A group of regional fire services is buying by joint tender. Crews need a battery-electric firefighting hexacopter that drops extinguishing canisters on roof, forest and high-rise fires that hoses can't reach.

1. Supply 100 aircraft a year.
2. Rated payload: 50 kg, in the canister bays or slung below the body.
3. Carry two of our canisters: 204 mm diameter, 495 mm long, 12 kg each, with a round nose and tail fins. Each drops on its own command. Neither may fall if power is lost.
4. Hover for 12 minutes at full payload with a fifth of the battery left.
5. If one rotor stops at full payload, the remaining usable lift must still exceed the weight long enough to land.
6. Fly from a 4 m square pad. Stow, standing on its own gear, in a vehicle bay 1.5 m by 1.5 m and 1.3 m high.
7. Weigh no more than 80 kg with batteries but without payload.
8. Batteries must suit our 66.6 V chargers and weigh no more than 15 kg apiece, so that one person can lift them.
9. Batteries and canisters are changed in the field without tools, with the aircraft standing on the ground.
10. Accept our existing winch, loudspeaker, searchlight and cargo release. They fix with M5 screws on a 24 by 64 mm rectangle, or on one 24 mm pair. Hand tools are acceptable for this change.
11. Send a steadied visual and thermal picture, with range, from level view to straight down.
12. Work in rain and dust to IP54.
13. This is a premium product. Reliability scores above price, but price is scored.
14. The maker is a machining and sheet-metal shop with a small assembly team. It can't lay up carbon laminate.

**Design reasoning**

## What 50 kg asks of six rotors

I estimate 70 kg for the aircraft with batteries, so take-off mass is 120 kg, or 1,177 N. Each rotor hovers at 196 N.

The stopped rotor sets peak thrust. Its opposite must idle too, to keep the aircraft level, so four rotors carry everything: 1,177 / 4 = 294 N each. I choose 348 N peak. Six then give 2,088 N, 1.77 times the weight, and I use that factor for manoeuvre loads.

The motor is a bought direct-drive outrunner rated 12 N m, 17 N m peak. Hover asks 9.3 N m at 2,630 rpm, and peak thrust asks 16.5 N m at 3,500 rpm. No reducer is needed.

## Rotor size against pad and battery

Rotors of 1,000 mm stand 1,100 mm from the centre and from each other, which leaves 100 mm between discs and a 3,200 mm span. Hover draws about 275 A at 66.6 V, or 18.3 kW. Two 40 Ah packs hold 5.3 kWh, and four fifths of that lasts 14 minutes.

With 800 mm rotors, ideal hover power rises by a quarter and the time falls to about 11 minutes. With 1,200 mm rotors and the same gap, the span is 3,800 mm, only 100 mm a side inside the pad.

Two packs of 13 kg meet the lifting limit; one pack of 26 kg would not.

## Arms that fold down

With its arms out the aircraft is 2,320 mm across, so they must fold. Folding sideways loses: joints 510 mm from the centre are also 510 mm apart, and an outer arm 650 mm long would run into its neighbour's joint.

Folding down works. The arm tips hang about 330 mm above the ground, and the folded aircraft measures 1,313 by 1,215 mm over its blade holders.

The hinge pin lies 31.5 mm below the arm's axis. Thrust therefore closes the butt faces and never pulls on the latch. Peak moment is 348 N × 0.59 m = 205 N m. If the faces bear only at the arm's axis, the 8 mm steel pin sees 205 / 0.0315 = 6.5 kN, or 65 MPa in double shear. On the ground a sprung hook holds the arm up, and its 5 degree wedge takes out play.

Both hinge halves are milled from 7075. The outer arm is a 40 by 1.5 mm 7075 tube, stressed to 180 N m / 1,683 mm³ = 107 MPa where it leaves its sleeve.

The arm root changes from a 72 by 46 mm box between the centre plates to a round spigot. Milling that hollow taper from solid would waste most of the billet. It is investment cast in A356, round a core that draws from the wide end. The 40/30 mm spigot sees 230 N m / 4,295 mm³ = 54 MPa.

## Holding a canister without power

Each bay has a door below it, hinged 111 mm from the bay's axis. A servo holding it shut against 25 kg would need 245 N × 0.111 m = 27 N m all flight, and would let go without power. A steel pin through the door's far end carries half the load instead, about 123 N.

A second servo draws the pin 20 mm. At a friction coefficient of 0.3, on the pin's two loaded sides, that takes about 74 N; the 20 mm crank gives 3 / 0.02 = 150 N at rated torque. The door servo only lifts the empty door, about 0.5 N m against 3 N m rated, and then swings its lever clear so that the door falls freely.

The cage floor has 212 mm bores, 4 mm clear of the canister all round. It is 4 mm 7075 plate, because the strips beside each bore carry the bending. They are weakest beside the release servo's opening: at 25 kg a bay, about 21.7 N m on 133 mm³, or 163 MPa.

Two rods at the tail of each bay come out by thumb screw, so canisters go in from behind with the aircraft standing.

## Battery box and slung payloads

The packs slide in from the nose onto floating sockets. A rail above each pack keeps it in line and ends in a lug that stops it, so the sockets take only the plug's force. Each pack has its own finger-turned latch, and the door has two.

Two aluminium rails under the box carry slung payloads. With all 490 N on one rail, the 12 by 16 mm section beside its pad sees 245 N × 105 mm / 512 mm³ = 50 MPa.

The box's 2 mm phenolic laminate sides hang this load from the body. Counting 76 kg of packs and payload at 1.77 g on six upper screws, each takes 220 N, or 27 MPa in bearing. They lie 5.5 mm from the sides' top edge, so tear-out is still to be worked out and tested.

## Gear, body and shop

Four 25 mm tube legs splay to a 1,104 mm track and leave the bays open below. Split tees clamp them to skids and braces, so a bent tube can be changed without welding.

At 100 aircraft a year, plates are laser cut and drilled in jigs, and tubes are sawn. Hinges, tees and hubs are milled. The motor mount starts as an extrusion, because one section serves its whole length. The ASA canopy and lower shell are vacuum formed, with drafted walls on the shell. Canopy clamps and the busbar tray are printed in nylon powder. Of the plastic pieces, only the small lamp lens, six per aircraft, has an injection mould.

## Power and leads

Packs feed a solid-state main switch, rated 400 A and 800 A peak against 275 and 635 A. Two copper busbars in a closed tray then feed six arm sockets. Twisted pairs run inside the arms, cross each fold in a conduit and have a loose coil beyond it.

Motors, controllers, blades, servos, packs, avionics and the camera are bought. The camera is a three-axis gimbal with zoom, thermal imager and rangefinder, hung on rubber mounts ahead of the box.

## Building and servicing it

The order is lower plate with shell, leg sockets and busbars; arm roots; battery box; top plate and avionics; landing gear; cage, doors and releases; camera; outer arms; canopy; propellers; packs and canisters.

The arm dowel holes are reamed through plates, roots and inserts together, so these remain a numbered set. An outer arm comes off with one pin and its plugs. For a slung payload, the cage slides out tailward once two door pins and four post screws are out and two plugs parted.

## Check against the brief

1. 100 a year: the processes suit it; shop capacity is to be tested.
2. 50 kg: static strength is met at 1.77 g by the cage floor, 289 MPa, and the arm tube, 107 MPa, against about 500 MPa for 7075-T6, and by the payload rail, 89 MPa against 275 MPa for 6061-T6. The cast root isn't shown: its temper must be set, and fatigue worked out at its 0.8 mm shoulder fillet, before release. The box sides' tear-out, and the stays and clamps that carry the cage, are to be tested. So is the thin cage floor, which will sag at 25 kg a bay and must still let the release pins draw freely. Calculate the sag first, and stiffen the floor if they would bind.
3. Canisters: fit met. The pins need no power to stay in; separate drops are to be tested.
4. Hover: about 14 minutes by estimate; to be tested.
5. One rotor out: lift met, 1,392 N against 1,177 N. It asks 13.9 N m, above the continuous rating, so landing must be prompt. Whether the motors stay cool enough for a full descent has yet to be worked out from their thermal data. Control in that state is to be tested.
6. Pad and bay: met, 3,200 mm span; 1,313 by 1,215 by 1,116 mm stowed.
7. Mass: met by estimate at 70 kg. With 24 kg of canisters and 10 kg of swap kit, the declared mass is 104 kg; my first budget of 62 kg would put it 8 kg too low. Weigh the first aircraft.
8. Packs: voltage and mass met, 66.6 V and 13 kg. The buyer must still tell us the chargers' connector.
9. Field changes without tools: met, by finger latches and thumb screws.
10. Existing payloads: met on the M5 pattern. The pads are 14 mm high, so a flat-topped payload wider than 250 mm clears the saddle screw heads by 1 mm; below 12 mm pads the heads would stand out 1 mm. Supply isn't shown: a spare plug gives 66.6 V, 7.5 A and CAN, and I need to ask which voltage, plug and commands each payload takes.
11. Camera: met by its range, 30 degrees up to 90 down; picture to be tested.
12. IP54: to be tested. The body is only a drained rain cover; protection rests on sealed units, the closed busbar tray and a varnished board. The packs, their sockets in the vented box and the camera have no sealing rating yet; each needs one.
13. Reliability: missed until the arm stops and arm fuses described below are worked out and tested. Price: not costed.
14. Shop: met, with no carbon layup; the blades are bought, and casting, extrusion and plastics go to outside firms.

There are three more weak spots, and I accept only the last. The stop for the hanging arm is short, so arms must be lowered, and a dropped one inspected. A crack missed there could cost an arm in flight, so before release each hinge needs a stop that has survived a free drop in test. The energy of that drop, and a stop with the lever and give to take it, are still to be worked out. Arms have no fuses of their own: controllers limit current, but a shorted arm lead can blow the main fuse. That would stop all six rotors, so before release each arm needs its own fuse, tested to carry peak current yet clear a short before the main fuse, the main switch or the packs' protection boards cut off the other arms. Its rating, its breaking capacity at full pack voltage and room for it at the busbars are still to be worked out. The model still has the short stops and no arm fuses. A damaged arm root means reaming a new matched set.

design.py (build123d, millimetres) builds the pieces and their assembly, and ends with product, the parts list, where each made piece names the folder of its shop programs. Part 1 of 4:

FILE: design.py
import bisect
import functools
import itertools
import math
from collections import defaultdict, namedtuple

from build123d import *


X, Y, Z = Vector(1, 0, 0), Vector(0, 1, 0), Vector(0, 0, 1)
BOTH = (1, -1)
CUT, FOOT = Mode.SUBTRACT, (Align.CENTER, Align.CENTER, Align.MIN)
PITCH = {3: 0.5, 4: 0.7, 5: 0.8, 6: 1.0}
CLEAR = {3: 3.4, 4: 4.5, 5: 5.5, 6: 6.6}
GLUE_GAP, SLIP = 0.3, 0.1  # on the diameter
LEAD_IN = 0.5

# Centre body; heights count from the plane of the arms
ARM_Z, ARM_ANGLES, MOTOR_R = 1015, range(0, 360, 60), 1100
ROOT_W, ROOT_H, ROOT_CORNER, ROOT_WALL = 72, 46, 10, 2.5
PLATE_T, PLATE_INSET = 3, 9
DECK = ROOT_H / 2 + PLATE_T
SHELL_T, SHELL_DRAFT, SHELL_CORNER, SHELL_BILGE = 2, 3, 14, 5
GASKET_FREE, GASKET_T = 3, 2  # closed-cell foam, squeezed by a third
FLANK = [(240, 48), (234, 92), (208, 152)]
CHEEK, NOSE = (171, 207), (94, 252)
CANOPY_ROWS = [  # height, share of the flank, cheek corner, nose corner, corner radius
    (DECK + GASKET_T, 1, CHEEK, NOSE, SHELL_CORNER),
    (39, 0.985, (167, 200), (90, 240), 22),
    (53, 0.905, (152, 177), (68, 199), 48),
    (71, 0.78, (131, 155), (62, 181), 56),
    (86, 0.64, (108, 131), (55, 156), 56),
    (96, 0.46, (78, 95), (40, 115), 46),
    (100.5, 0.26, (44, 54), (23, 65), 26),
    (101, 0.16, (27, 33), (15, 40), 16),
]
SHELL_OPENING = [(223, 35), (212, 50), (212, 116), (139, 116), (139, 186), (100, 213)]
OPENING_R, NOTCH_Z = 7, 0.5 - DECK
SHELL_SCREWS = [(sx * x, sy * y) for x, y in ((50, 230), (172, 150)) for sx in BOTH for sy in BOTH]
BUTTONS, BUTTON_D, BUTTON_L, PILOT_LAMP, PILOT_D = [(-19, 9), (19, 9)], 12, 16, (0, -10), 8
NOSE_FITTINGS, NOSE_SCREWS = [*((spot, BUTTON_D) for spot in BUTTONS), (PILOT_LAMP, PILOT_D)], [(-48, -15), (48, -15)]
NOSE_PLATE = (108, 41, 3)
CLAMP_W, CLAMP_SEAT, CLAMP_SCREWS, NUT_PLATE_T = 22, 6, (-14, -34), 4
COLLAR_T, COLLAR_WEB = 6, PLATE_T
TOP_TIP, TOP_WAIST, TOP_WINDOW, TOP_BRIDGE = 228, 200, 95, 68
STANDOFF_R, STANDOFF_D, MODULE_R, ANTENNA_R = 120, 10, 162, 181
PACK_GROMMET, SIDE_GROMMET, GROMMET_D = (16, 196), (154, -52), 24
PACK_LEADS = {(-4.5, -1): 8, (4.5, -1): 8, (0, 6.5): 3}  # place in the grommet and diameter
SIDE_LEADS = {(0, 5): 4, (-4.5, -2.5): 4, (4.5, -2.5): 4}
BUS_D, BUS_T, BUS_FOOT, BUS_GAP, BUS_POST_R = 84, 3, 8, 15.5, 24
BUS_TAB, BUS_BOLT, LUG_T, LUG_L, MAIN_LEAD_D = [(12, 0), (12, 52), (28, 72), (28, 89)], (18, 80), 3, 30, 12
TRAY_WALL, TRAY_ROOM, TRAY_END, LID_TOP = 2, 1.5, 111, 15
BUS_LOW = TRAY_WALL + BUS_FOOT - ROOT_H / 2
BUS_HIGH = BUS_LOW + 2 * BUS_T + BUS_GAP
OUTLET_SIZE, OUTLET_POLE, BULLET, PLUG_SIZE = (18, 14, 26), 6.5, (7, 10), (12, 20)  # AS150
OUTLET_Z = (BUS_LOW + BUS_HIGH) / 2
TRAY_TOP = OUTLET_Z + OUTLET_SIZE[2] / 2
LUGS = {"black": (*BUS_BOLT, BUS_LOW + BUS_T + LUG_T / 2), "red": (-BUS_BOLT[0], BUS_BOLT[1], BUS_HIGH - BUS_T - LUG_T / 2)}
SPACER_D, SPACER_WALL = 10, 2.5
SWITCH_Y, SWITCH_SIZE, SWITCH_EAR, SWITCH_EAR_T = 150, (52, 44, 34), 33, 3
SWITCH_SCREWS = [(s * SWITCH_EAR, SWITCH_Y) for s in BOTH]
PILOT_SIZE, PAD_T = (56, 76, 18), 3
HUB_SIZE, RADIO_SIZE, CONVERTER_SIZE, MODULE_SIZE = (56, 70, 16), (58, 78, 22), (54, 74, 22), (40, 56, 15)
COMPASS_SIZE = (30, 30, 10)
BOARD_SIZE, BOARD_T, BOARD_LIFT, BOARD_SCREWS = (60, 84), 1.6, 5, (51, 75)

# Arm; R is the distance from the aircraft's centre
ROOT_R, FOLD_R = 138, 510
HOLDER_R = (815, 780, 780, 680, 775, 795)
INSERT_R, INSERT_T, INSERT_SCREW, INSERT_FLANGE, INSERT_WINDOW = (147, 215), 12, 22, 3, (32, 25)
ROOT_SEAT, ROOT_SEAT_L = (ROOT_W - 2 * ROOT_WALL, ROOT_H - 2 * ROOT_WALL, 8.5), INSERT_R[1] + INSERT_T / 2 - ROOT_R
INSERT_W, INSERT_H = (size - GLUE_GAP for size in ROOT_SEAT[:2])
MOUTH_INSERT_T = INSERT_R[0] - ROOT_R + INSERT_T / 2
ROOT_DOWEL_D, ROOT_DOWEL_L, ROOT_RIB = 6, 12, (1.5, 16)
TUBE_D, TUBE_WALL = 40, 1.5
SLEEVE_D, SLEEVE_L, SLEEVE_FLATS, SLEEVE_BORE, SLEEVE_PAD = 46, 72, 44, 35, 30
SHOULDER_R = FOLD_R - SLEEVE_L
ROOT_ROWS = [(275, ROOT_W, ROOT_H, ROOT_CORNER), (315, 67, 45.5, 12), (357, 57, 44.5, 15.5), (400, 47, 43.5, 19),
             (SHOULDER_R, 43, 43, 21)]  # R, width, height, corner
ROOT_WALLS, CORE_END, SPIGOT_BORE, SPIGOT_FILLET = (3, 3.2, 3.6, 4.5), (422, 31, 31, 15), 30, 0.8
CORE_ROWS = [(r, w - 2 * wall, h - 2 * wall, corner - wall + 1) for (r, w, h, corner), wall in zip(ROOT_ROWS, ROOT_WALLS)] + [CORE_END]
FORK_HEAD, FORK_END, FORK_W, FORK_BOLT = 24, 10, 28, -36
TONGUE_HEAD, TONGUE_END, TONGUE_W, TONGUE_BOLT, TONGUE_LUG = 38, 4, 15, 28, (16, 9)
FOLD_DROP, FOLD_PIN_D, BUSH_D, KNUCKLE_R, KNUCKLE_HEEL, FOLD_RANGE = 31.5, 8, 10, 8, (24, 7), 90
CONDUIT_D, CONDUIT_L, CONDUIT_Z, CONDUIT_SEAL_T, CONDUIT_SEAL_GAP = 16, 90, (-7, -10.2), 5, 4
SPIGOT_L = SLEEVE_L - FORK_END - CONDUIT_SEAL_GAP
EAR_W, EAR_L, HOOK_T, HOOK_Z, HOOK_X, CATCH_X, DOWEL_D, HOOK_RANGE = 18, 14, 8, 31, 12, -14, 5, 15
HOOK_WEDGE, HOOK_NOSE, HOOK_HEEL = 5, 4.5, 7.4
SPRING_X, SPRING_Z, SPRING_D, SPRING_WIRE, SPRING_FITTED, SPRING_FREE = 32, 21.5, 6, 0.8, 16, 20.3
SPRING_SEAT = SPRING_D + 0.4
MOUNT_IN, MOUNT_OUT, MOUNT_W, MOUNT_UNDER, MOUNT_TOP = -155, 38, 66, 22, 27
BAND, CLAMP_IN, SADDLE_Z, LUG_Y, LUG_Z, MOUNT_SLIT = (-140, -90), -35, 15, 8, -36, 4
PINCH_X, PINCH_Z, RELIEF_X, RELIEF_W, RELIEF_L = (-22, 22), -28.5, (-18, 14), 2.5, 24
BAND_WINDOW, SIGHT_X, SIGHT_D = 22, (-8, 4), 4
WIRE_X, WIRE_HOLE, MOUNT_BORE = -115, 20, TUBE_D + 0.4
LAMP_SCREW_X, SEAL_GAP, LENS_SPIGOT, LAMP_BOARD_D, LAMP_BOARD_Z = 29, 1.2, 14, 30.6, -2.6
TUBE_R = FOLD_R + TONGUE_END
TUBE_L = MOTOR_R + MOUNT_OUT - SEAL_GAP - TUBE_R
COVER_L, COVER_H, COVER_ROOM, COVER_WALL = 98, 20, 14, 2.5
FIN_PITCH, FIN_COUNT, FIN_GAP, FIN_DEPTH = 6, 9, 4.2, 3.5
COVER_X = MOUNT_IN + COVER_L / 2
MOUNT_SCREW_Y = 28
COVER_SCREWS = [(x, s * MOUNT_SCREW_Y) for x in (-26, 26) for s in BOTH]
MOTOR_SCREWS = [(x, s * MOUNT_SCREW_Y) for x in (-16, 16) for s in BOTH]
ESC_SCREW_X, ESC_SCREW_Z = 33, 6
ESC_SIZE = (84, 47.8, 11)
ESC_Z = COVER_ROOM - ESC_SIZE[2]
MOTOR_D, MOTOR_H, MOTOR_BASE_D, MOTOR_VENTS = 108, 49, 74, 18
STATOR_D, STATOR_SLOTS, MOTOR_POLES, SHAFT_D, BEARINGS_Z = 100, 36, 42, 15, (9, 28)
STACK_Z, STACK_H, CAN_WALL = 11, 26, 1.8
HUB_Z = MOUNT_TOP + MOTOR_H
HUB_BASE, HUB_H, HUB_BOSS, HUB_PLATE_T, HUB_CIRCLE, HUB_PILOT = 11, 21.3, (40, 47.6), 4, 31, 10
PIVOT_R, PIVOT_D, PIVOT_L, EYE_R, EYE_T, BLADE_WASHER = 40, 8, 16, 16, 8, 0.8
BLADE_BUSH_D = 12
WAVE_T = 0.8  # all wave washers work in a gap of 0.7
BLADE_CAMBER = 0.04
BLADE_ROWS = [  # from the pivot, leading edge, chord, thickness, pitch angle, how far the section is an aerofoil
    (0, 15, 30, 6.5, 0, 0), (22, 16, 32, 6.5, 1, 0), (50, 21, 49, 6, 11, 0.5), (85, 27, 70, 5.5, 19, 1),
    (130, 29, 76, 5, 19, 1), (200, 30, 74, 4.5, 15.5, 1), (280, 30, 66, 4, 12.5, 1), (360, 26, 55, 3.2, 10.5, 1),
    (420, 19, 42, 2.6, 9.5, 1), (447, 12, 31, 2.2, 9, 1), (460, 3, 18, 1.8, 9, 1),
]
HOLDER_NOTCHES, HOLDER_NOTCH_D = (75, 115, 245, 285), 6
HOLDER_T, HOLDER_WINDOW, HOLDER_WINDOW_Z, HOLDER_MOUTH = 20, (142, 40), 83, 31
HOLDER_OUTLINE = [(-86, 115), (-80, 45), (-36, -28), (44, -61), (68, -44), (56, -20), (56, 10), (76, 12), (86, 115)]

# Landing gear; heights count from the ground
TRACK, LEG_Y, LEG_SPLAY, LEG_D, LEG_WALL = 1104, 88, 20.5, 25, 1.5
SKID_L, SKID_SLEEVE_D, SKID_SLEEVE_L = 780, 36, 180
SKID_Z = SKID_SLEEVE_D / 2
CROSS_Z, CROSS_D, CROSS_SEAT, CROSS_TEE_W = 812, 20, 22, 30
BRACE_Z, STAY_D, STAY_WALL = (365, 648), 16, 1
RAIL_X, RAIL_L, UPRIGHT_Y, STAY_Y, HANGER_Y, HANGER_T, HANGER_W = 287, 146, 39.5, 62, 22, 12, 24
TIE_W, TIE_T, LEAD_D, LEG_TIES, STAY_TIES, ROD_TIES, CROSS_TIE = 3.6, 1, 4, (890, 750), (580, 430), (660, 380), 180
TEE_WALL, TEE_SOCKET, TEE_LUG, TEE_HEAD, TEE_BACK, SLIT = 2.5, 22, 10, 5, -9, 1.5
SOCKET_SIZE, SOCKET_FLOOR, SOCKET_BLOCK, SOCKET_END, SOCKET_D, SOCKET_BOLT = (38, 46), 12, 22, 48, 31, 36
SPARE_PLUG = (374, 88, 266)
CAGE_PLUG, CAGE_PLUG_SIZE = (70, 76, 788), (12, 40)
SOCKET_SCREWS = [(sx * 12, sy * 18) for sx in BOTH for sy in BOTH]

# Battery box and camera
BOX_W, BOX_L, PANEL_T, BOX_FLOOR_T, BAR = 274, 450, 2, 3, 12
BOX_Z, BOX_TOP = CROSS_Z + CROSS_D / 2, ARM_Z - DECK - SHELL_T - 0.5
BOX_H = BOX_TOP - BOX_Z
BAR_X, BAR_Y = BOX_W / 2 - PANEL_T - BAR / 2, BOX_L / 2 - PANEL_T - BAR / 2
BOX_RAIL_L, RAIL_SIDE_SCREWS, POST_SIDE_SCREWS, POST_FACE_SCREWS = 300, (-130, 0, 130), (34, 150), (50, 134)
SADDLE_T, SADDLE_SCREW, SADDLE_SEAT = 10, 16, 25
RAIL_SCREWS = [s * LEG_Y + t * SADDLE_SCREW for s in BOTH for t in BOTH]
VENT_PITCH, VENT_COUNT, VENT_SIZE = 30, 13, (104, 10)
HINGE_X, HINGE_W, HINGE_SCREW, HINGE_OFF, HINGE_REACH, LEAF_T = 66, 30, 8.5, 3, 13, 2
LATCH_L, LATCH_TAIL, LATCH_W, LATCH_T, LATCH_LIFT, LATCH_ROOM = 37, 7, 14, 5, 2.3, 2
DETENT_R, DETENT_HOLE, PLUNGER_D, PLUNGER_BALL, PLUNGER_STROKE = 20, 2.3, 4, 3, 0.8
GUIDE_SIZE, GUIDE_NOSE, GUIDE_SCREWS = (18, 380, 5), (6, 40), [(0, 120), (0, -120)]
BATTERY_SIZE, BATTERY_X, DOCK_SIZE, DOCK_Z, DOCK_SCREW = (120, 392, 146), 61.5, (50, 33, 30), 60, 16
POLE_X, POLE_D, CONTACT_D, CONTACT_L, DATA_PLUG, DATA_Z = 10, 8, 11, 16, (14, 8, 4), 10
PACK_REAR, PACK_TOP = BOX_L / 2 - PANEL_T - DOCK_SIZE[1], BOX_Z + BOX_FLOOR_T + BATTERY_SIZE[2]
PACK_RAIL_H, PACK_RAIL_BEAM, PACK_RAIL_SCREWS, PACK_GROOVE = 21, 8, (-80, -30, 30, 80), (BAR + 0.6, 3.5)
PACK_RAIL_ENDS = (PACK_REAR - BATTERY_SIZE[1] + PANEL_T, PACK_REAR)
PACK_STOP_L, PACK_STOP_H, PACK_STOP_GAP = 10, 9, 0.5
PACK_LATCH_L, PACK_LATCH_W, PACK_DETENT_R = 23, 17, 17
PACK_LATCH_Z = ARM_Z - DECK - PACK_LATCH_W / 2
PAYLOAD_RAIL_H, PAYLOAD_HOLES = 16, (24, 64)  # the swap payloads bolt on with M5
PAYLOAD_PAD_W, PAYLOAD_PAD_H = 48, 14  # the pads reach 1 below the saddles' screw heads
PAYLOAD_Z = BOX_Z - PAYLOAD_RAIL_H - PAYLOAD_PAD_H
CAMERA_Y, CAMERA_Z, BALL_D, BALL_W, BALL_FACE, CAMERA_UP = -270, 688, 106, 78, 37, 25
BRACKET_W, BRACKET_T, BRACKET_SCREWS = 92, 3, [(s * 30, y) for s in BOTH for y in (66, 106)]
ISOLATOR_H, ISOLATOR_PITCH, GIMBAL_PLATE_T = 14, 62, 3
GIMBAL_TOP = BOX_Z - BRACKET_T - ISOLATOR_H - CAMERA_Z
PAN_Z, NECK_D = 88, 36
ROLL_Y, GIMBAL_MOTOR_D, GIMBAL_MOTOR_H = 64, 28, 7

# Canister cage
BAY_X, BAY_D, CAGE_R, FLOOR_Z, FLOOR_T, FRAME_Z, FRAME_T, FRAME_BORE = 128, 212, 133, 255, 4, 747, 3, 224
ROD_R, ROD_D, POST_D, ROD_ANGLES = 120, 13, 14, range(30, 360, 60)
GATE_WAYS, GATE_PLAY, GATE_PEG, GATE_TILT, LOAD_TILT = (75, 105), 1, 6, 3, 35  # each bay opens toward the tail
ROD_L, POST_X = FRAME_Z - FLOOR_Z - FLOOR_T, BAY_X + ROD_R
POST_CLAMP_W, POST_CLAMP_H, POST_CLAMP_SCREW, POST_CLAMP_PINCH = 20, 22, 18, 13
CANISTER_D, CANISTER_H, CANISTER_NECK, CANISTER_SHOULDER, NECK_R = 204, 495, 444, 362, 36
CANISTER_NOSE, CANISTER_BEADS = 88, (116, 133, 326, 348)
DOOR_X, DOOR_Z, DOOR_RANGE, DOOR_PIN_D = 239, 248, 100, 6
DISC_T, DISC_FLAT, DISC_SCREW = 4, 95, 86
SEAT_BORE, SEAT_D, SEAT_T = 106.5, 131, 10
SPINE_T, SPINE_TOP, SPINE_H, SPINE_KNUCKLE, SPINE_FRONT = 12, -28, 14, 6.5, -9.5
BUFFER_SIZE, BUFFER_R = (12, 10, 5), 15
SPINE_BACK = FLOOR_Z - DOOR_Z - BUFFER_SIZE[2]
CHEEK_SIZE, CHEEK_SCREWS, SIDE_PLAY = (25, 19.4, 15), [(12, 5), (12, -5)], 0.2
CHEEK_Y = (SPINE_T + CHEEK_SIZE[1]) / 2 + SIDE_PLAY
DOOR_SERVO, SERVO_SIZE, SERVO_PLATE_T = (279, 288), (56, 26, 40), 3
SERVO_NOSE, SERVO_FLANGE, SERVO_EAR, SERVO_HORN, HORN_SCREW = 14, (-9, -6), 8, 5, 7
SERVO_SCREWS = [(x, s * 7) for x in (-SERVO_NOSE - 4.5, SERVO_SIZE[0] - SERVO_NOSE + 4.5) for s in BOTH]
DOOR_CRANK, LEVER_T, LEVER_W, LEVER_HUB, LEVER_RANGE = 32, 4, 12, 12, [-2, DOOR_RANGE + 4]
DOOR_LINK = math.dist(DOOR_SERVO, (DOOR_X, DOOR_Z))
CRANK_T, LINK_T, LINK_WASHER, LINK_PIN, STUD_D, STUD_SLEEVE_D = 3, 3, 0.8, 4, 8, 13
DOOR_SERVO_Y = POST_CLAMP_W / 2 + SERVO_PLATE_T - SERVO_FLANGE[0]
LEVER_Y = DOOR_SERVO_Y + SERVO_HORN + CRANK_T
LEVER_HUB_Y = LEVER_Y - LEVER_T + LEVER_HUB
STUD_L = LEVER_Y - LEVER_T + SPINE_T / 2
PIN_X, PIN_Z, PIN_D, PIN_L, PIN_HEAD, PIN_EYE, PIN_FLAT, PIN_TAPER = 18, 238, 6, 38, (10, 15), 8, 2.4, 1.5
FINGERS_SIZE, FINGER_SCREWS = (48, 50), [(0, 16), (0, -16)]
RELEASE_X, RELEASE_CRANK, RELEASE_LINK, RELEASE_SWING = 40, 20, 71, 60
PIN_TRAVEL = 2 * RELEASE_CRANK * math.sin(math.radians(RELEASE_SWING / 2))


def polar(r, angle):
    return r * math.cos(math.radians(angle)), r * math.sin(math.radians(angle))


def level(spots, z):
    return [(x, y, z) for x, y in spots]


def leg_x(z):
    return TRACK / 2 - (z - SKID_Z) * math.tan(math.radians(LEG_SPLAY))


def leg_run(z):
    """How far along a leg, from the skid's axis, the height z lies."""
    return (z - SKID_Z) / math.cos(math.radians(LEG_SPLAY))


def tee_r(d):
    return d / 2 + TEE_WALL


def socket_d(branch):
    return 2 * tee_r(branch) - 0.4


def exit_r(angle):
    """Where the arm at that angle leaves the shell."""
    return FLANK[0][0] if angle % 180 == 0 else Vector(NOSE).dot(Vector(polar(1, 60)))


def facing(at, way):
    return Plane(at, z_dir=way).location


def point(frame, *at):
    return (frame * Pos(*at)).position


def heading(frame, way):
    return point(frame, Vector(way)) - frame.position


def wall_frame(a, b):
    """On the lower shell's wall between the rim corners a and b, anticlockwise: x out of the wall, z up along it."""
    a, b = Vector(a), Vector(b)
    return Pos((a + b) / 2 + Z * DECK) * Rot(0, 0, math.degrees(math.atan2(a.X - b.X, b.Y - a.Y))) * Rot(0, SHELL_DRAFT, 0)


UPRIGHT = Rot(90, 0, 0)  # stands a flat piece up: its y is the height, its thickness runs toward -Y
ACROSS = Plane.YZ.location  # the same, with its thickness along +X
NOSE_WALL = wall_frame((-NOSE[0], -NOSE[1]), (NOSE[0], -NOSE[1]))
CLAMP_WALLS = [wall_frame(*[(sx * x, sy * y) for x, y in FLANK[1:]][::sx * sy]) for sx in BOTH for sy in BOTH]
SOCKET_TOP = Rot(0, LEG_SPLAY, 0)
CROSS_WAY = heading(Rot(0, -LEG_SPLAY, 0), X)
LEG_L = leg_run(ARM_Z - DECK) - SOCKET_FLOOR - tee_r(LEG_D)
CROSS_L = 2 * (leg_x(CROSS_Z) - CROSS_SEAT)
BRACE_L = 2 * (LEG_Y - tee_r(LEG_D))
CORNER_D = socket_d(STAY_D)  # a corner tee clamps on the socket of a brace tee
STAY_SPAN = leg_x(BRACE_Z[0]) - RAIL_X
STAY_L = STAY_SPAN - tee_r(STAY_D) - tee_r(CORNER_D)
UPRIGHT_L = BRACE_Z[1] - BRACE_Z[0] - 2 * tee_r(STAY_D)
HANGER_L = leg_x(BRACE_Z[1]) - RAIL_X
ROOT_SCREWS = [tuple(point(Rot(0, 0, a), r, s * INSERT_SCREW))[:2] for a in ARM_ANGLES for r in INSERT_R for s in BOTH]
ROOT_DOWELS = [polar(r, a) for a in ARM_ANGLES for r in INSERT_R]
STANDOFFS = [polar(STANDOFF_R, a + 30) for a in ARM_ANGLES]
BUS_POSTS = [polar(BUS_POST_R, a) for a in (30, 150, 270)]
LEG_SCREWS = [(sx * leg_x(ARM_Z - DECK) + x, sy * LEG_Y + y) for sx in BOTH for sy in BOTH for x, y in SOCKET_SCREWS]
BOARD_AT = Rot(0, 0, -30) * Pos(MODULE_R, 0)
BOARD_HOLES = [(sx * BOARD_SCREWS[0] / 2, sy * BOARD_SCREWS[1] / 2) for sx in BOTH for sy in BOTH]
HUB_SCREWS = [polar(HUB_CIRCLE / 2, a) for a in range(45, 360, 90)]
HINGE_SCREWS = [s * HINGE_X + t * HINGE_SCREW for s in BOTH for t in BOTH]
ISOLATORS = [(sx * ISOLATOR_PITCH / 2, sy * ISOLATOR_PITCH / 2) for sx in BOTH for sy in BOTH]
RODS = {(s, a): tuple(point(Pos(s * BAY_X, 0), *polar(ROD_R, a)))[:2] for s in BOTH for a in ROD_ANGLES}
GATES = [(s, a) for s, way in zip(BOTH, GATE_WAYS) for a in ROD_ANGLES if abs(a - way) < 60]
DISC_SCREWS = [polar(DISC_SCREW, a) for a in range(0, 360, 90)]
SPINE_LEG = Rot(0, 0, -DOOR_RANGE)  # x runs down the leg, which lies level when the door is open
STUD_OFF = SPINE_BACK + STUD_SLEEVE_D / 2
DOOR_STUD = polar(DOOR_CRANK, math.degrees(math.asin(STUD_OFF / DOOR_CRANK)) - DOOR_RANGE)
DOOR_TAIL, DOOR_EYE = polar(DOOR_CRANK, -DOOR_RANGE), (PIN_X - DOOR_X, PIN_Z - DOOR_Z)
PIN_EYE_Y = FINGERS_SIZE[1] / 2 + PIN_EYE
ELBOW_X = RELEASE_X - polar(RELEASE_CRANK, RELEASE_SWING / 2)[0]
ELBOW_Y = PIN_EYE_Y + math.sqrt(RELEASE_LINK**2 - (ELBOW_X - PIN_X) ** 2)
RELEASE_Y, RELEASE_Z = ELBOW_Y + PIN_TRAVEL / 2, FLOOR_Z + FLOOR_T + SERVO_FLANGE[1]

# Holes that are drilled, by piece. kind: drill, flat (flat-bottomed), ream, tap (blind), tap through, sink (countersunk)
Bore = namedtuple("Bore", "at way d depth kind", defaults=["drill"])
SINK_D = {CLEAR[3]: 6.72, CLEAR[4]: 8.96, CLEAR[5]: 11.2}  # ISO 10642


def end_taps(length, d, depth):
    return [Bore((0, 0, 0), Z, d, depth, "tap"), Bore((0, 0, length), -Z, d, depth, "tap")]


def through(spots, t, d, kind="tap through"):
    return [Bore((x, y, t), -Z, d, t, kind) for x, y in spots]


def cross_hole(at, way, d, width, kind="drill"):
    return Bore(Vector(at) - way * width / 2, way, d, width, kind)


def pinch(slit, way, near, far, gap=SLIT):
    """An M4 screw across a slit: clear on the head's side, tapped beyond."""
    return [Bore(Vector(slit) - way * near, way, CLEAR[4], near - gap / 2, "flat"),
            Bore(Vector(slit) + way * gap / 2, way, 4, far - gap / 2, "tap through")]


def tee_pinch(d, z=0):
    return pinch((0, tee_r(d) + TEE_LUG / 2, z), -X, TEE_HEAD, -TEE_BACK)


def insert_holes(z):
    taps = [Bore((s * INSERT_SCREW, t * INSERT_H / 2, z), Y * -t, 5, 13, "tap") for s in BOTH for t in BOTH]
    return taps + [cross_hole((0, 0, z), -Y, ROOT_DOWEL_D - 0.02, INSERT_H, "ream")]


HOLES = {
    "Lower shell": [Bore(point(NOSE_WALL, 1, x, z - DECK), heading(NOSE_WALL, -X), d + 0.2, SHELL_T + 2) for (x, z), d in NOSE_FITTINGS]
    + [Bore(point(NOSE_WALL, 1, x, z - DECK), heading(NOSE_WALL, -X), CLEAR[3], SHELL_T + 2) for x, z in NOSE_SCREWS]
    + [Bore(point(w, 1, 0, z), heading(w, -X), CLEAR[4], SHELL_T + 2) for w in CLAMP_WALLS for z in CLAMP_SCREWS]
    + [Bore((x, y, -DECK - SHELL_T - 1), Z, CLEAR[3], SHELL_T + 2) for x, y in SHELL_SCREWS],
    "Nut plate": through([(0, z) for z in CLAMP_SCREWS], NUT_PLATE_T, 4),
    "Nose plate": through(NOSE_SCREWS, NOSE_PLATE[2], 3),
    "Lower plate": through(SHELL_SCREWS + SWITCH_SCREWS, PLATE_T, 3) + through(ROOT_DOWELS, PLATE_T, ROOT_DOWEL_D + 0.02, "ream"),
    "Top plate": through([tuple(point(BOARD_AT, *h))[:2] for h in BOARD_HOLES], PLATE_T, 3)
    + through(ROOT_DOWELS, PLATE_T, ROOT_DOWEL_D + 0.02, "ream"),
    "Standoff": end_taps(ROOT_H, 4, 10),
    "Arm root": [cross_hole((r - ROOT_R, s * INSERT_SCREW, 0), -Z, CLEAR[5], ROOT_H) for r in INSERT_R for s in BOTH]
    + [cross_hole((r - ROOT_R, 0, 0), -Z, ROOT_DOWEL_D, ROOT_H, "ream") for r in INSERT_R]
    + [cross_hole((FOLD_R + FORK_BOLT - ROOT_R, 0, 0), Y, CLEAR[4], TUBE_D)],
    "Root insert": insert_holes(INSERT_T / 2), "Mouth insert": insert_holes(INSERT_R[0] - ROOT_R),
    "Hinge fork": [cross_hole((0, 0, -FOLD_DROP), -Y, FOLD_PIN_D, FORK_W, "ream"),
                   cross_hole((CATCH_X, 0, HOOK_Z), -Y, DOWEL_D - 0.02, EAR_W, "ream"),
                   cross_hole((FORK_BOLT, 0, 0), -Y, CLEAR[4], SLEEVE_FLATS)],
    "Hinge tongue": [cross_hole((0, 0, -FOLD_DROP), -Y, BUSH_D, TONGUE_W, "ream"),
                     cross_hole((HOOK_X, 0, HOOK_Z), -Y, DOWEL_D - 0.02, EAR_W, "ream"),
                     cross_hole((TONGUE_BOLT, 0, 0), -Y, CLEAR[4], SLEEVE_FLATS),
                     Bore((SPRING_X, 0, SLEEVE_D / 2), -Z, SPRING_SEAT, SLEEVE_D / 2 - SPRING_Z, "flat")],
    "Latch hook": through([(0, 0)], HOOK_T, DOWEL_D + 0.05, "ream")
    + [Bore((SPRING_X - HOOK_X, 2, HOOK_T / 2), Y, SPRING_SEAT, SPRING_Z + SPRING_FITTED - HOOK_Z - 2, "flat")],
    "Arm tube": [cross_hole((TONGUE_BOLT - TONGUE_END, 0, 0), Y, CLEAR[4], TUBE_D),
                 *(Bore((MOTOR_R + LAMP_SCREW_X - TUBE_R, s * TUBE_D / 2, 0), Y * -s, 2.3, 5) for s in BOTH),
                 Bore((MOTOR_R + WIRE_X - TUBE_R, 0, TUBE_D / 2), -Z, WIRE_HOLE, 8)],
    "Motor mount": [Bore((x, y, MOUNT_UNDER), Z, CLEAR[4], MOUNT_TOP - MOUNT_UNDER) for x, y in MOTOR_SCREWS]
    + [Bore((COVER_X + x, y, MOUNT_UNDER), Z, CLEAR[3], MOUNT_TOP - MOUNT_UNDER) for x, y in COVER_SCREWS]
    + [h for x in PINCH_X for h in pinch((x, 0, PINCH_Z), -Y, LUG_Y, LUG_Y, MOUNT_SLIT)]
    + [Bore((LAMP_SCREW_X, s * SLEEVE_FLATS / 2, 0), Y * -s, 3.2, 4) for s in BOTH]
    + [Bore((x, s * SLEEVE_FLATS / 2, 0), Y * -s, SIGHT_D, 4) for x in SIGHT_X for s in BOTH]
    + [Bore((sum(BAND) / 2, s * SLEEVE_FLATS / 2, 0), Y * -s, BAND_WINDOW, 7) for s in BOTH]
    + [Bore((WIRE_X, 0, MOUNT_TOP), -Z, WIRE_HOLE, 12)],
    "Controller cover": [Bore((x, y, 0), Z, 3, 8, "tap") for x, y in COVER_SCREWS]
    + [Bore((s * ESC_SCREW_X, t * MOUNT_W / 2, ESC_SCREW_Z), Y * -t, CLEAR[3], 10) for s in BOTH for t in BOTH],
    "Lamp lens": [Bore((s * (TUBE_D / 2 - TUBE_WALL), 0, LAMP_SCREW_X - MOUNT_OUT), X * -s, 2.3, 5) for s in BOTH],
    "Rotor hub": through(HUB_SCREWS, HUB_H, CLEAR[5], "drill") + [Bore((0, 0, 0), Z, HUB_PILOT, HUB_H, "ream")]
    + [Bore((0, s * PIVOT_R, HUB_BASE), -Z, PIVOT_D + 0.1, HUB_BASE + PIVOT_L - HUB_H - HUB_PLATE_T, "flat") for s in BOTH]
    + through([(0, s * PIVOT_R) for s in BOTH], HUB_H + HUB_PLATE_T - PIVOT_L, 6),
    "Hub plate": through([(0, s * PIVOT_R) for s in BOTH], HUB_PLATE_T, PIVOT_D, "ream"),
    "Leg socket": [Bore(point(SOCKET_TOP, x, y), heading(SOCKET_TOP, -Z), 5, 11, "tap") for x, y in SOCKET_SCREWS]
    + [cross_hole((0, 0, -SOCKET_BOLT), -Y, CLEAR[4], SOCKET_D)],
    "Leg": [cross_hole((0, 0, LEG_L + SOCKET_FLOOR - SOCKET_BOLT), Y, CLEAR[4], LEG_D)],
    "Foot tee": tee_pinch(LEG_D), "Brace tee": tee_pinch(LEG_D), "Stay tee": tee_pinch(STAY_D), "Corner tee": tee_pinch(CORNER_D),
    "Cross tee": tee_pinch(LEG_D, CROSS_WAY.Z * CROSS_SEAT),
    "Hanger": [cross_hole((HANGER_L, 0, HANGER_T / 2), -Y, 4.1, HANGER_W)],
    "Upper brace": [cross_hole((0, 0, BRACE_L / 2 + s * HANGER_Y), -Y, 4.1, STAY_D) for s in BOTH],
    "Post clamp": pinch((RAIL_X - POST_X + POST_CLAMP_PINCH, 0, 0), -Z, POST_CLAMP_H / 2, POST_CLAMP_H / 2)
    + [cross_hole((0, 0, 0), -Z, POST_D + SLIP, POST_CLAMP_H, "ream"), Bore((0, POST_CLAMP_W / 2, 0), -Y, CLEAR[4], 5),
       Bore((POST_CLAMP_SCREW, POST_CLAMP_W / 2, 0), -Y, 4, 10, "tap")],
    "Box floor": through([(x, HINGE_REACH - HINGE_OFF - BOX_L / 2) for x in HINGE_SCREWS], BOX_FLOOR_T, 3)
    + through([(x, CAMERA_Y + y) for x, y in BRACKET_SCREWS], BOX_FLOOR_T, 3),
    "Battery guide": through(GUIDE_SCREWS, GUIDE_SIZE[2], 3),
    "Box rail": [cross_hole((0, y, 0), -Z, 4, BAR, "tap through") for y in RAIL_SCREWS]
    + [cross_hole((0, y, 0), -X, 4, BAR, "tap through") for y in RAIL_SIDE_SCREWS]
    + [cross_hole((0, s * PAYLOAD_HOLES[1] / 2, 0), -Z, 5, BAR, "tap through") for s in BOTH],
    "Payload rail": [Bore((s * BAR_X, 0, BAR / 2), Y, CLEAR[5], PAYLOAD_RAIL_H) for s in BOTH]
    + [Bore((s * PAYLOAD_HOLES[0] / 2, -PAYLOAD_PAD_H, BAR / 2), Y, 5, 13, "tap") for s in BOTH],
    "Pack rail": [Bore((y, 0, BAR / 2), -Y, 4, 11, "tap") for y in PACK_RAIL_SCREWS]
    + [Bore((PACK_RAIL_ENDS[0], -PACK_LATCH_W / 2, BAR / 2), X, 6, 11, "tap")],
    "Pack latch": through([(PACK_DETENT_R, 0)], LATCH_T, PLUNGER_D - 0.03, "ream") + through([(0, 0)], LATCH_T, 8.05, "ream"),
    "Turn latch": through([(DETENT_R, 0)], LATCH_T, PLUNGER_D - 0.03, "ream"),
    "Box post": [cross_hole((0, 0, z - BOX_FLOOR_T), X, 4, BAR, "tap through") for z in POST_SIDE_SCREWS]
    + [cross_hole((0, 0, z - BOX_FLOOR_T), Y, 4, BAR, "tap through") for z in POST_FACE_SCREWS] + [Bore((0, 0, 0), Z, 4, 10, "tap")],
    "Tube saddle": [Bore((s * SADDLE_SCREW, 0, SADDLE_T / 2), -Y, CLEAR[4], SADDLE_SEAT) for s in BOTH],
    "Camera bracket": through(ISOLATORS, BRACKET_T, CLEAR[3], "sink"),
    "Guide rod": end_taps(ROD_L, 5, 16), "Gate rod": end_taps(ROD_L - GATE_PLAY, 5, 16),
    "Cage post": end_taps(ROD_L, 5, 16) + [cross_hole((0, 0, z - FLOOR_Z - FLOOR_T), -Y, 4, POST_D, "tap through") for z in BRACE_Z],
    "Cage floor": [Bore((s * POST_X, 0, 0), Z, CLEAR[5], FLOOR_T, "sink") for s in BOTH]
    + through([(s * (DOOR_X + x), t * CHEEK_Y + y) for s in BOTH for t in BOTH for x, y in CHEEK_SCREWS], FLOOR_T, CLEAR[4], "sink")
    + through([(s * (RELEASE_X + x), RELEASE_Y + y) for s in BOTH for x, y in SERVO_SCREWS], FLOOR_T, 3),
    "Door cheek": [cross_hole((0, 0, 0), Y, DOOR_PIN_D, CHEEK_SIZE[1], "ream")]
    + [Bore((x, y, FLOOR_Z - DOOR_Z), -Z, 4, CHEEK_SIZE[2], "tap through") for x, y in CHEEK_SCREWS],
    "Door spine": through([(0, 0)], SPINE_T, DOOR_PIN_D, "ream") + through([DOOR_EYE], SPINE_T, PIN_D + 0.3, "drill")
    + [Bore((BAY_X - DOOR_X + s * DISC_SCREW, SPINE_TOP, SPINE_T / 2), -Y, CLEAR[4], SPINE_H) for s in BOTH],
    "Door stud": [Bore((0, 0, 0), Z, 4, 10, "tap")],
    "Door lever": [Bore((0, 0, LEVER_T - LEVER_HUB), Z, DOOR_PIN_D, LEVER_HUB, "ream")] + through([DOOR_TAIL], LEVER_T, 3)
    + [Bore((*DOOR_STUD, 0), Z, CLEAR[4], LEVER_T, "sink")],
    "Servo plate": through([(DOOR_SERVO[0] - POST_X + y, DOOR_SERVO[1] - BRACE_Z[0] + x) for x, y in SERVO_SCREWS], SERVO_PLATE_T, 3),
    "Door crank": through([(DOOR_CRANK, 0)], CRANK_T, 3) + through([(s * HORN_SCREW, 0) for s in BOTH], CRANK_T, CLEAR[3], "drill"),
    "Release crank": through([(RELEASE_CRANK, 0)], CRANK_T, 3) + through([(s * HORN_SCREW, 0) for s in BOTH], CRANK_T, CLEAR[3], "drill"),
    "Door link": through([(0, 0), (DOOR_LINK, 0)], LINK_T, LINK_PIN, "ream"),
    "Release link": through([(0, 0), (RELEASE_LINK, 0)], LINK_T, LINK_PIN, "ream"),
    "Finger block": [cross_hole((s * PIN_X, 0, 0), -Y, PIN_D, FINGERS_SIZE[1], "ream") for s in BOTH]
    + [Bore((x, y, FLOOR_Z - PIN_Z), -Z, 5, 14, "tap") for x, y in FINGER_SCREWS],
    "Release pin": [Bore((0, PIN_FLAT, PIN_EYE), -Y, 3, PIN_FLAT + PIN_HEAD[0] / 2, "tap through")],
}


def tee_mouths(d, branch):
    return [((tee_r(d) + TEE_SOCKET, 0, 0), -X, branch + GLUE_GAP / 2), *(((0, 0, s * (tee_r(branch) + 0.5)), Z * -s, d + SLIP) for s in BOTH)]


# Bores that have a lead-in chamfer, by piece: the mouth, the way in, the diameter
MOUTHS = {
    "Hinge fork": [((-SLEEVE_L, 0, 0), X, TUBE_D + GLUE_GAP), ((0, FORK_W / 2, -FOLD_DROP), -Y, FOLD_PIN_D),
                   ((0, 0, 0), -X, SLEEVE_BORE)],
    "Hinge tongue": [((SLEEVE_L, 0, 0), -X, TUBE_D + GLUE_GAP), ((0, TONGUE_W / 2, -FOLD_DROP), -Y, BUSH_D),
                     ((0, 0, 0), X, SLEEVE_BORE)],
    "Rotor hub": [((0, 0, 0), Z, HUB_PILOT)], "Door lever": [((0, 0, LEVER_T - LEVER_HUB), Z, DOOR_PIN_D)],
    "Leg socket": [((0, 0, -SOCKET_END), Z, LEG_D + 2 * SLIP)],
    "Foot tee": tee_mouths(LEG_D, LEG_D), "Brace tee": tee_mouths(LEG_D, STAY_D),
    "Stay tee": tee_mouths(STAY_D, STAY_D), "Corner tee": tee_mouths(CORNER_D, STAY_D),
    "Cross tee": [(CROSS_WAY * (CROSS_SEAT + TEE_SOCKET), -CROSS_WAY, CROSS_D + GLUE_GAP / 2),
                  ((0, 0, CROSS_WAY.Z * CROSS_SEAT - CROSS_TEE_W / 2), Z, LEG_D + SLIP)],
    "Post clamp": [((RAIL_X - POST_X, POST_CLAMP_W / 2, 0), -Y, STAY_D + SLIP), ((0, 0, POST_CLAMP_H / 2), -Z, POST_D + SLIP)],
}


# Features that many pieces share


def rod(at, way, d, length, mode=Mode.ADD):
    with Locations(facing(at, way)):
        Cylinder(d / 2, length, align=FOOT, mode=mode)


def block(xs, ys, zs, mode=Mode.ADD):
    """A box; each side is a pair of limits, or a length about zero."""
    spans = [sorted(s) if isinstance(s, tuple) else (-s / 2, s / 2) for s in (xs, ys, zs)]
    with Locations(tuple(sum(s) / 2 for s in spans)):
        Box(*(b - a for a, b in spans), mode=mode)


def drill(piece):
    patterns = defaultdict(list)
    for at, way, *size in HOLES.get(piece, []):
        patterns[tuple(size)].append(facing(at, way))
    for (d, depth, kind), places in patterns.items():
        with Locations(*places):
            Cylinder(d / 2, depth, align=FOOT, mode=CUT)
            if kind == "tap":
                Cylinder((d - PITCH[d]) / 2, depth + 3 * PITCH[d], align=FOOT, mode=CUT)
            if kind == "sink":
                Cone(SINK_D[d] / 2, 0, SINK_D[d] / 2, align=FOOT, mode=CUT)
    for at, way, d in MOUTHS.get(piece, []):
        with Locations(facing(at, way)):
            Cone(d / 2 + LEAD_IN, d / 2 - LEAD_IN, 2 * LEAD_IN, align=FOOT, mode=CUT)


def circles(spots, d, mode=CUT):
    with Locations(*spots):
        Circle(d / 2, mode=mode)


def rounded(corners, radius):
    """A polygon with round corners."""
    turn = sum(a[0] * b[1] - a[1] * b[0] for a, b in zip(corners, corners[1:] + corners[:1]))
    with BuildSketch() as outline:
        Polygon(*(corners if turn > 0 else corners[::-1]), align=None)
        if radius:
            fillet(outline.vertices(), radius)
    return outline.sketch


def quartered(corners):
    """The corners of the first quadrant, mirrored all round."""
    half = [*corners, *((-x, y) for x, y in corners[::-1])]
    return half + [(-x, -y) for x, y in half]


def inset(corners, by):
    """The corners of an anticlockwise polygon whose sides have moved in."""
    spots = [Vector(c) for c in corners]
    inward = [Z.cross(b - a).normalized() for a, b in zip(spots, spots[1:] + spots[:1])]
    return [tuple(p + (inward[k - 1] + inward[k]) * by / (1 + inward[k - 1].dot(inward[k])))[:2] for k, p in enumerate(spots)]


def turned(profile, mode=Mode.ADD):
    """Revolves corners (radius, z) about Z."""
    revolve(Plane.XZ * rounded(profile, 0), Axis.Z, mode=mode)


def length_of_stock(d, length, wall=0, piece=None, way=Z):
    with BuildPart() as part:
        rod((0, 0, 0), way, d, length)
        if wall:
            rod((0, 0, 0), way, d - 2 * wall, length, CUT)
        drill(piece)
    return part.part


# Centre body

RIM = quartered([*FLANK, CHEEK, NOSE])


def rim(by):
    return rounded(inset(RIM, by), SHELL_CORNER - by)


def canopy_rows(count=24):
    """CANOPY_ROWS as flat lists, with their corners eased and at even steps up the dome."""
    rows = [(z, share, *cheek, *nose, radius) for z, share, cheek, nose, radius in CANOPY_ROWS]
    for _ in range(4):
        rows = [rows[0], *(blend(a, b, t) for a, b in zip(rows, rows[1:]) for t in (0.25, 0.75)), rows[-1]]
    runs = [0, *itertools.accumulate(math.hypot(b[0] - a[0], (b[1] - a[1]) * FLANK[0][0]) for a, b in zip(rows, rows[1:]))]
    spots = [(bisect.bisect(runs, s) - 1, s) for s in (runs[-1] * k / count for k in range(count))]
    return [blend(rows[k], rows[k + 1], (s - runs[k]) / (runs[k + 1] - runs[k])) for k, s in spots] + [rows[-1]]


def blend(a, b, t):
    return [u + t * (v - u) for u, v in zip(a, b)]


@functools.cache
def canopy_form(wall):
    """The solid dome, less a wall."""
    rows, sections = canopy_rows(), []
    for k, (z, share, *corner, radius) in enumerate(rows):
        below, above = rows[k - 1], rows[min(k + 1, len(rows) - 1)]
        slope = math.atan2(above[0] - below[0], math.dist(above[2:4], below[2:4])) if k else math.pi / 2
        corners = quartered([*((x * share, y * share) for x, y in FLANK), tuple(corner[:2]), tuple(corner[2:])])
        step = wall * math.sin(slope)
        if not k:  # the rim cuts the sloping nose and tail aslant
            corners = [(x, y * (1 - 0.35 * wall / NOSE[1])) for x, y in corners]
        sections.append(Pos(0, 0, z - wall * math.cos(slope)) * rounded(inset(corners, step), radius - step))
    return Solid.make_loft([section.wire() for section in sections])


def make_canopy():
    """The outer and the inner skin, closed by the rim."""
    outer, inner = (canopy_form(wall).faces().sort_by(Axis.Z) for wall in (0, SHELL_T))
    return Solid(Shell([*outer[1:], *inner[1:], Face(outer[0].outer_wire(), [inner[0].outer_wire()])]))


@functools.cache
def shell_form(wall, top=DECK):
    """The solid tub, less a wall."""
    with BuildPart() as part:
        mouth = Pos(0, 0, top) * rim(wall + (DECK - top) * math.tan(math.radians(SHELL_DRAFT)))
        extrude(mouth, wall - DECK - SHELL_T - top)
        draft(part.faces().filter_by(Axis.Z, reverse=True), Plane.XY.offset(top), -SHELL_DRAFT)
        fillet(part.edges().group_by(Axis.Z)[0], SHELL_BILGE - wall)
    return part.part


def make_lower_shell():
    with BuildPart() as part:
        add(shell_form(0))
        add(shell_form(SHELL_T, DECK + 1), mode=CUT)
        extrude(rounded(quartered(SHELL_OPENING), OPENING_R), -2 * DECK, mode=CUT)
        with Locations(*[Rot(0, 0, angle) * Pos(exit_r(angle), 0, 0) for angle in ARM_ANGLES]):
            block(30, ROOT_W + 2 * COLLAR_WEB, (NOTCH_Z, 2 * DECK), CUT)
        drill("Lower shell")
    return part.part


def make_rim_gasket():
    with BuildPart() as part:
        extrude(rim(0), GASKET_FREE)
        extrude(rim(5), GASKET_FREE, mode=CUT)
    return part.part


def make_root_collar():
    with BuildPart() as part:
        with BuildSketch():
            RectangleRounded(ROOT_W + 2 * COLLAR_WEB, ROOT_H + 2 * COLLAR_WEB, 1)
            RectangleRounded(ROOT_W, ROOT_H, ROOT_CORNER, mode=CUT)
        extrude(amount=COLLAR_T)
    return part.part


def make_canopy_clamp():
    """Hooks over the canopy's shoulder and holds it on the gasket; its slots set the squeeze."""
    side = [(0, -48), (7, -48), (11, -40), (11, -6), (9, -2), (12, 4), (12, 21), (-12, 21), (-12, 17.5), (1, 7.8), (0, -2)]
    with BuildPart() as part:
        extrude(Plane.XZ * rounded(side, 1), CLAMP_W / 2, both=True)
        block((8, 13), CLAMP_W - 8, (-2, 16), CUT)
        for x, width in ((0, CLEAR[4]), (CLAMP_SEAT, 9)):
            with BuildSketch(Plane.YZ.offset(x)), Locations(*[(0, z) for z in CLAMP_SCREWS]):
                SlotCenterToCenter(3, width, rotation=90)
            extrude(amount=10, mode=CUT)
    return part.part


def make_nut_plate():
    with BuildPart() as part:
        with BuildSketch(), Locations((0, sum(CLAMP_SCREWS) / 2)):
            RectangleRounded(16, 29, 3)
        extrude(amount=NUT_PLATE_T)
        drill("Nut plate")
    return part.part


def make_nose_plate():
    """Backs the shell behind the buttons."""
    with BuildPart() as part:
        with BuildSketch():
            RectangleRounded(*NOSE_PLATE[:2], 4)
            for spot, d in NOSE_FITTINGS:
                circles([spot], d + 0.3)
        extrude(amount=NOSE_PLATE[2])
        drill("Nose plate")
    return part.part


def make_lower_plate():
    with BuildPart() as part:
        with BuildSketch():
            add(rim(PLATE_INSET))
            circles(ROOT_SCREWS + LEG_SCREWS, CLEAR[5])
            circles(STANDOFFS + BUS_POSTS + [(s * BAR_X, y) for s in BOTH for y in RAIL_SCREWS], CLEAR[4])
            circles([(s * BATTERY_X, y) for s in BOTH for y in PACK_RAIL_SCREWS], CLEAR[4])
            circles([(s * x, y) for s in BOTH for x, y in (PACK_GROMMET, SIDE_GROMMET)], GROMMET_D)
        extrude(amount=PLATE_T)
        drill("Lower plate")
    return part.part

def make_top_plate():
    lobe = [(TOP_WAIST, -ROOT_W / 2 - 18), (TOP_TIP, -ROOT_W / 2), (TOP_TIP, ROOT_W / 2), (TOP_WAIST, ROOT_W / 2 + 18)]
    with BuildSketch() as windows:
        Circle(TOP_WINDOW)
        Rectangle(TOP_BRIDGE, 2 * TOP_WINDOW, mode=CUT)
        fillet([v for v in windows.vertices() if abs(v.Y) > 1], 8)
    with BuildPart() as part:
        with BuildSketch():
            add(rounded([tuple(point(Rot(0, 0, a), *c))[:2] for a in ARM_ANGLES for c in lobe], 8))
            add(windows.sketch, mode=CUT)
            circles(ROOT_SCREWS, CLEAR[5])
            circles(STANDOFFS, CLEAR[4])
            circles(SWITCH_SCREWS, 8)  # way in for the main switch's screws
        extrude(amount=PLATE_T)
        drill("Top plate")
    return part.part


def make_standoff():
    return length_of_stock(STANDOFF_D, ROOT_H, piece="Standoff")


def make_busbar():
    """The tab takes the lug from the main switch; the upper bar lies the other way up."""
    with BuildPart() as part:
        with BuildSketch():
            Circle(BUS_D / 2)
            add(rounded([*BUS_TAB, (8, BUS_TAB[-1][1]), (-12, 62), (-12, 0)], 3))
            circles([BUS_BOLT], CLEAR[6])
            circles(BUS_POSTS, CLEAR[4])
        extrude(amount=BUS_T)
    return part.part


def tray_outline(more):
    """Round the busbars, their tabs and the lugs."""
    side = [*BUS_TAB[:-1], (BUS_TAB[-1][0], TRAY_END - TRAY_ROOM)]
    with BuildSketch() as outline:
        Circle(BUS_D / 2 + more)
        add(rounded(inset(side + [(-x, y) for x, y in side[::-1]], -more), more))
    return outline.sketch


def tray_shell(floor, mouth):
    with BuildPart() as part:
        extrude(Pos(0, 0, mouth) * tray_outline(TRAY_ROOM + TRAY_WALL), floor - mouth)
        extrude(Pos(0, 0, mouth) * tray_outline(TRAY_ROOM), floor - mouth + math.copysign(TRAY_WALL, mouth - floor), mode=CUT)
        for x, y in BUS_POSTS:
            rod((x, y, -DECK), Z, CLEAR[4], 2 * DECK, CUT)
    return part.part


def make_busbar_tray():
    """With its lid it shuts in all live copper; a bead of silicone seals rim and notches."""
    with BuildPart() as part:
        add(tray_shell(-ROOT_H / 2, TRAY_TOP))
        with Locations((0, 0, OUTLET_Z)), PolarLocations(BUS_D / 2, len(ARM_ANGLES)):
            Box(10, OUTLET_SIZE[1] + 2 * SIDE_PLAY, OUTLET_SIZE[2] + 2 * SIDE_PLAY, mode=CUT)
        with BuildSketch(Plane.XZ.offset(-TRAY_END)):
            for x, _, z in LUGS.values():
                SlotCenterPoint((x, TRAY_TOP), (x, z), MAIN_LEAD_D + 2 * SIDE_PLAY)
        extrude(amount=-TRAY_WALL, mode=CUT)
    return part.part


def make_busbar_lid():
    """Its two tongues close the tray's notches over the main leads."""
    with BuildPart() as part:
        add(tray_shell(LID_TOP, TRAY_TOP))
        with Locations(*level(BUS_POSTS, BUS_HIGH)):
            add(length_of_stock(SPACER_D, LID_TOP - BUS_HIGH, (SPACER_D - CLEAR[4]) / 2))
        for x, _, z in LUGS.values():
            block((x - MAIN_LEAD_D / 2, x + MAIN_LEAD_D / 2), (TRAY_END, TRAY_END + TRAY_WALL), (z + MAIN_LEAD_D / 3, TRAY_TOP))
            rod((x, TRAY_END, z), Y, MAIN_LEAD_D, TRAY_WALL, CUT)
    return part.part


def make_busbar_foot():
    return length_of_stock(SPACER_D, BUS_FOOT, SPACER_WALL)


def make_busbar_spacer():
    return length_of_stock(SPACER_D, BUS_GAP, SPACER_WALL)


def make_damping_pad():
    with BuildPart() as part:
        with BuildSketch():
            RectangleRounded(*PILOT_SIZE[:2], 5)
        extrude(amount=PAD_T)
    return part.part


def make_payload_board():
    with BuildPart() as part:
        with BuildSketch():
            RectangleRounded(*BOARD_SIZE, 3)
            circles(BOARD_HOLES, 3.2)
        extrude(amount=BOARD_T)
    return part.part


# Arms


def root_form(rows, end_d):
    """The outside or the core of the arm root: a box between the plates that tapers to a round end."""
    with BuildPart() as part:
        for r, *section in rows:
            with BuildSketch(Plane.YZ.offset(r - ROOT_R)):
                RectangleRounded(*section)
        loft()
        with BuildSketch(Plane.YZ):
            RectangleRounded(*rows[0][1:])
        extrude(amount=rows[0][0] - ROOT_R)
        rod((rows[-1][0] - ROOT_R, 0, 0), X, end_d, SHOULDER_R + SPIGOT_L - rows[-1][0])
    return part.part


def root_core():
    """Its two grooves leave the ribs that the outer insert stops on."""
    side, (rib_h, rib_d) = CORE_ROWS[0][1] / 2, ROOT_RIB
    with BuildPart() as part:
        add(root_form(CORE_ROWS, SPIGOT_BORE))
        for s in BOTH:
            rod((ROOT_SEAT_L - 2, s * (side - rib_h + rib_d / 2), 0), X, rib_d, ROOT_ROWS[2][0] - INSERT_R[1], CUT)
    return part.part


def make_arm_root():
    """The wall grows to 6.5 at the shoulder and is 5 in the spigot, which the rotor's peak of 350 N stresses to 54 MPa."""
    with BuildPart() as part:
        add(root_form(ROOT_ROWS, TUBE_D))
        fillet(part.edges().filter_by(lambda e: e.is_closed).sort_by(Axis.X)[0], SPIGOT_FILLET)
        add(root_core(), mode=CUT)
        with BuildSketch(Plane.YZ):
            RectangleRounded(*ROOT_SEAT)
        extrude(amount=ROOT_SEAT_L, mode=CUT)
        drill("Arm root")
    return part.part


def insert_section():
    with BuildSketch() as section:
        RectangleRounded(INSERT_W, INSERT_H, ROOT_SEAT[2])
    return section.sketch


def root_insert(piece, length, flange=0):
    with BuildPart() as part:
        extrude(insert_section(), length)
        chamfer(part.edges().group_by(Axis.Z)[-1], LEAD_IN)
        if flange:
            with BuildSketch():
                RectangleRounded(ROOT_W - 1, ROOT_H - 1, ROOT_CORNER)
            extrude(amount=-flange)
        with BuildSketch():
            RectangleRounded(*INSERT_WINDOW, 8)
        extrude(amount=length, both=True, mode=CUT)
        drill(piece)
    return part.part


def make_root_insert():
    return root_insert("Root insert", INSERT_T)


def make_mouth_insert():
    return root_insert("Mouth insert", MOUTH_INSERT_T, INSERT_FLANGE)


def make_conduit_seal():
    """Squeezed between spigot and fork, it shuts the arm's bore and holds the inner end of the conduit."""
    with BuildPart() as part:
        with BuildSketch():
            Circle(TUBE_D / 2)
            circles([(0, CONDUIT_Z[0])], CONDUIT_D)
        extrude(amount=CONDUIT_SEAL_T)
    return part.part


def sleeve_section(*pads):
    """Round, with two flats for the cross bolt; pads: the sides (1 above, -1 below) that are flat for lugs."""
    r, corner = SLEEVE_D / 2, (SLEEVE_PAD / 2, SLEEVE_D / 2)
    pad = quartered([polar(r, 90 - 2 * math.degrees(math.atan2(*corner))), corner])[:4]
    with BuildSketch() as section:
        Circle(r)
        for s in pads:
            add(rounded([(x, s * y) for x, y in pad], 0))
        Rectangle(SLEEVE_FLATS, 2 * SLEEVE_D, mode=Mode.INTERSECT)
    return section.sketch


def hinge_half(way, head, end, knuckle_w, ear_x, *long_pads):
    """A bonded sleeve that runs from the butt face along way, with a knuckle below and two ears above."""
    r, (heel_x, heel_h) = SLEEVE_D / 2, KNUCKLE_HEEL
    with BuildPart() as part:
        extrude(Plane.YZ * sleeve_section(*long_pads), way * SLEEVE_L)
        extrude(Plane.YZ * sleeve_section(*BOTH), way * head)
        rod((0, 0, 0), X * way, SLEEVE_BORE, end, CUT)
        rod((way * end, 0, 0), X * way, TUBE_D + GLUE_GAP, SLEEVE_L, CUT)
        with BuildSketch(Plane.XZ):
            low = -FOLD_DROP - KNUCKLE_R
            add(rounded([(0, -r), (way * heel_x, -r), (way * heel_x, -r - heel_h), (way * 14, low), (0, low)], 0))
            circles([(0, -FOLD_DROP)], 2 * KNUCKLE_R, Mode.ADD)
        extrude(amount=knuckle_w / 2, both=True)
        with BuildSketch(Plane.XZ) as ear:
            with Locations((ear_x, r)):
                Rectangle(EAR_L, HOOK_Z + 6 - r, align=(Align.CENTER, Align.MIN))
            fillet(ear.vertices().group_by(Axis.Y)[-1], 6)
        extrude(amount=EAR_W / 2, both=True)
        block(2 * SLEEVE_L, HOOK_T + 2 * SIDE_PLAY, (r, 2 * r), CUT)
    return part.part


def make_hinge_fork():
    with BuildPart() as part:
        add(hinge_half(-1, FORK_HEAD, FORK_END, FORK_W, CATCH_X))
        with BuildSketch(Plane.YZ.offset(-KNUCKLE_R - 0.05)), Locations((0, -FOLD_DROP - 3)):  # its floor stops the hanging arm
            RectangleRounded(TONGUE_W + 2 * SIDE_PLAY, 30, 3.2)
        extrude(amount=3 * KNUCKLE_R, mode=CUT)
        drill("Hinge fork")
    return part.part


def make_hinge_tongue():
    r, (heel_x, heel_h), lug_x, lug_z = SLEEVE_D / 2, KNUCKLE_HEEL, SLEEVE_L - TONGUE_LUG[0], -SLEEVE_D / 2 - TONGUE_LUG[1]
    with BuildPart() as part:
        add(hinge_half(1, TONGUE_HEAD, TONGUE_END, TONGUE_W, HOOK_X, -1))
        with BuildSketch(Plane.XZ):
            add(rounded([(heel_x, -r), (SLEEVE_L, -r), (SLEEVE_L, lug_z), (lug_x, lug_z), (heel_x, -r - heel_h)], 0))
            with Locations((heel_x, -r)):
                RectangleRounded(lug_x - heel_x, r, 3.2, align=(Align.MIN, Align.MAX), mode=CUT)
        extrude(amount=TONGUE_W / 2, both=True)
        drill("Hinge tongue")
    return part.part


ClevisPin = namedtuple("ClevisPin", "d grip groove head_d head_h tip", defaults=[2, 3])
FOLD_PIN = ClevisPin(FOLD_PIN_D - 0.04, FORK_W + 0.2, 6, 11)
DOOR_PIN = ClevisPin(DOOR_PIN_D - 0.05, LEVER_HUB_Y + CHEEK_Y + CHEEK_SIZE[1] / 2 + 2 * SIDE_PLAY, 4, 9)
CLIP_T, CLIP_GROOVE = 0.7, 0.75  # DIN 6799


def clevis_pin(pin):
    with BuildPart() as part:
        rod((0, 0, 0), -Z, pin.head_d, pin.head_h)
        rod((0, 0, 0), Z, pin.d, pin.grip + pin.tip)
        chamfer(part.edges().sort_by(Axis.Z)[-1], LEAD_IN)
        turned([(pin.groove / 2, pin.grip), (pin.d, pin.grip), (pin.d, pin.grip + CLIP_GROOVE), (pin.groove / 2, pin.grip + CLIP_GROOVE)], CUT)
    return part.part


def make_fold_pin():
    return clevis_pin(FOLD_PIN)
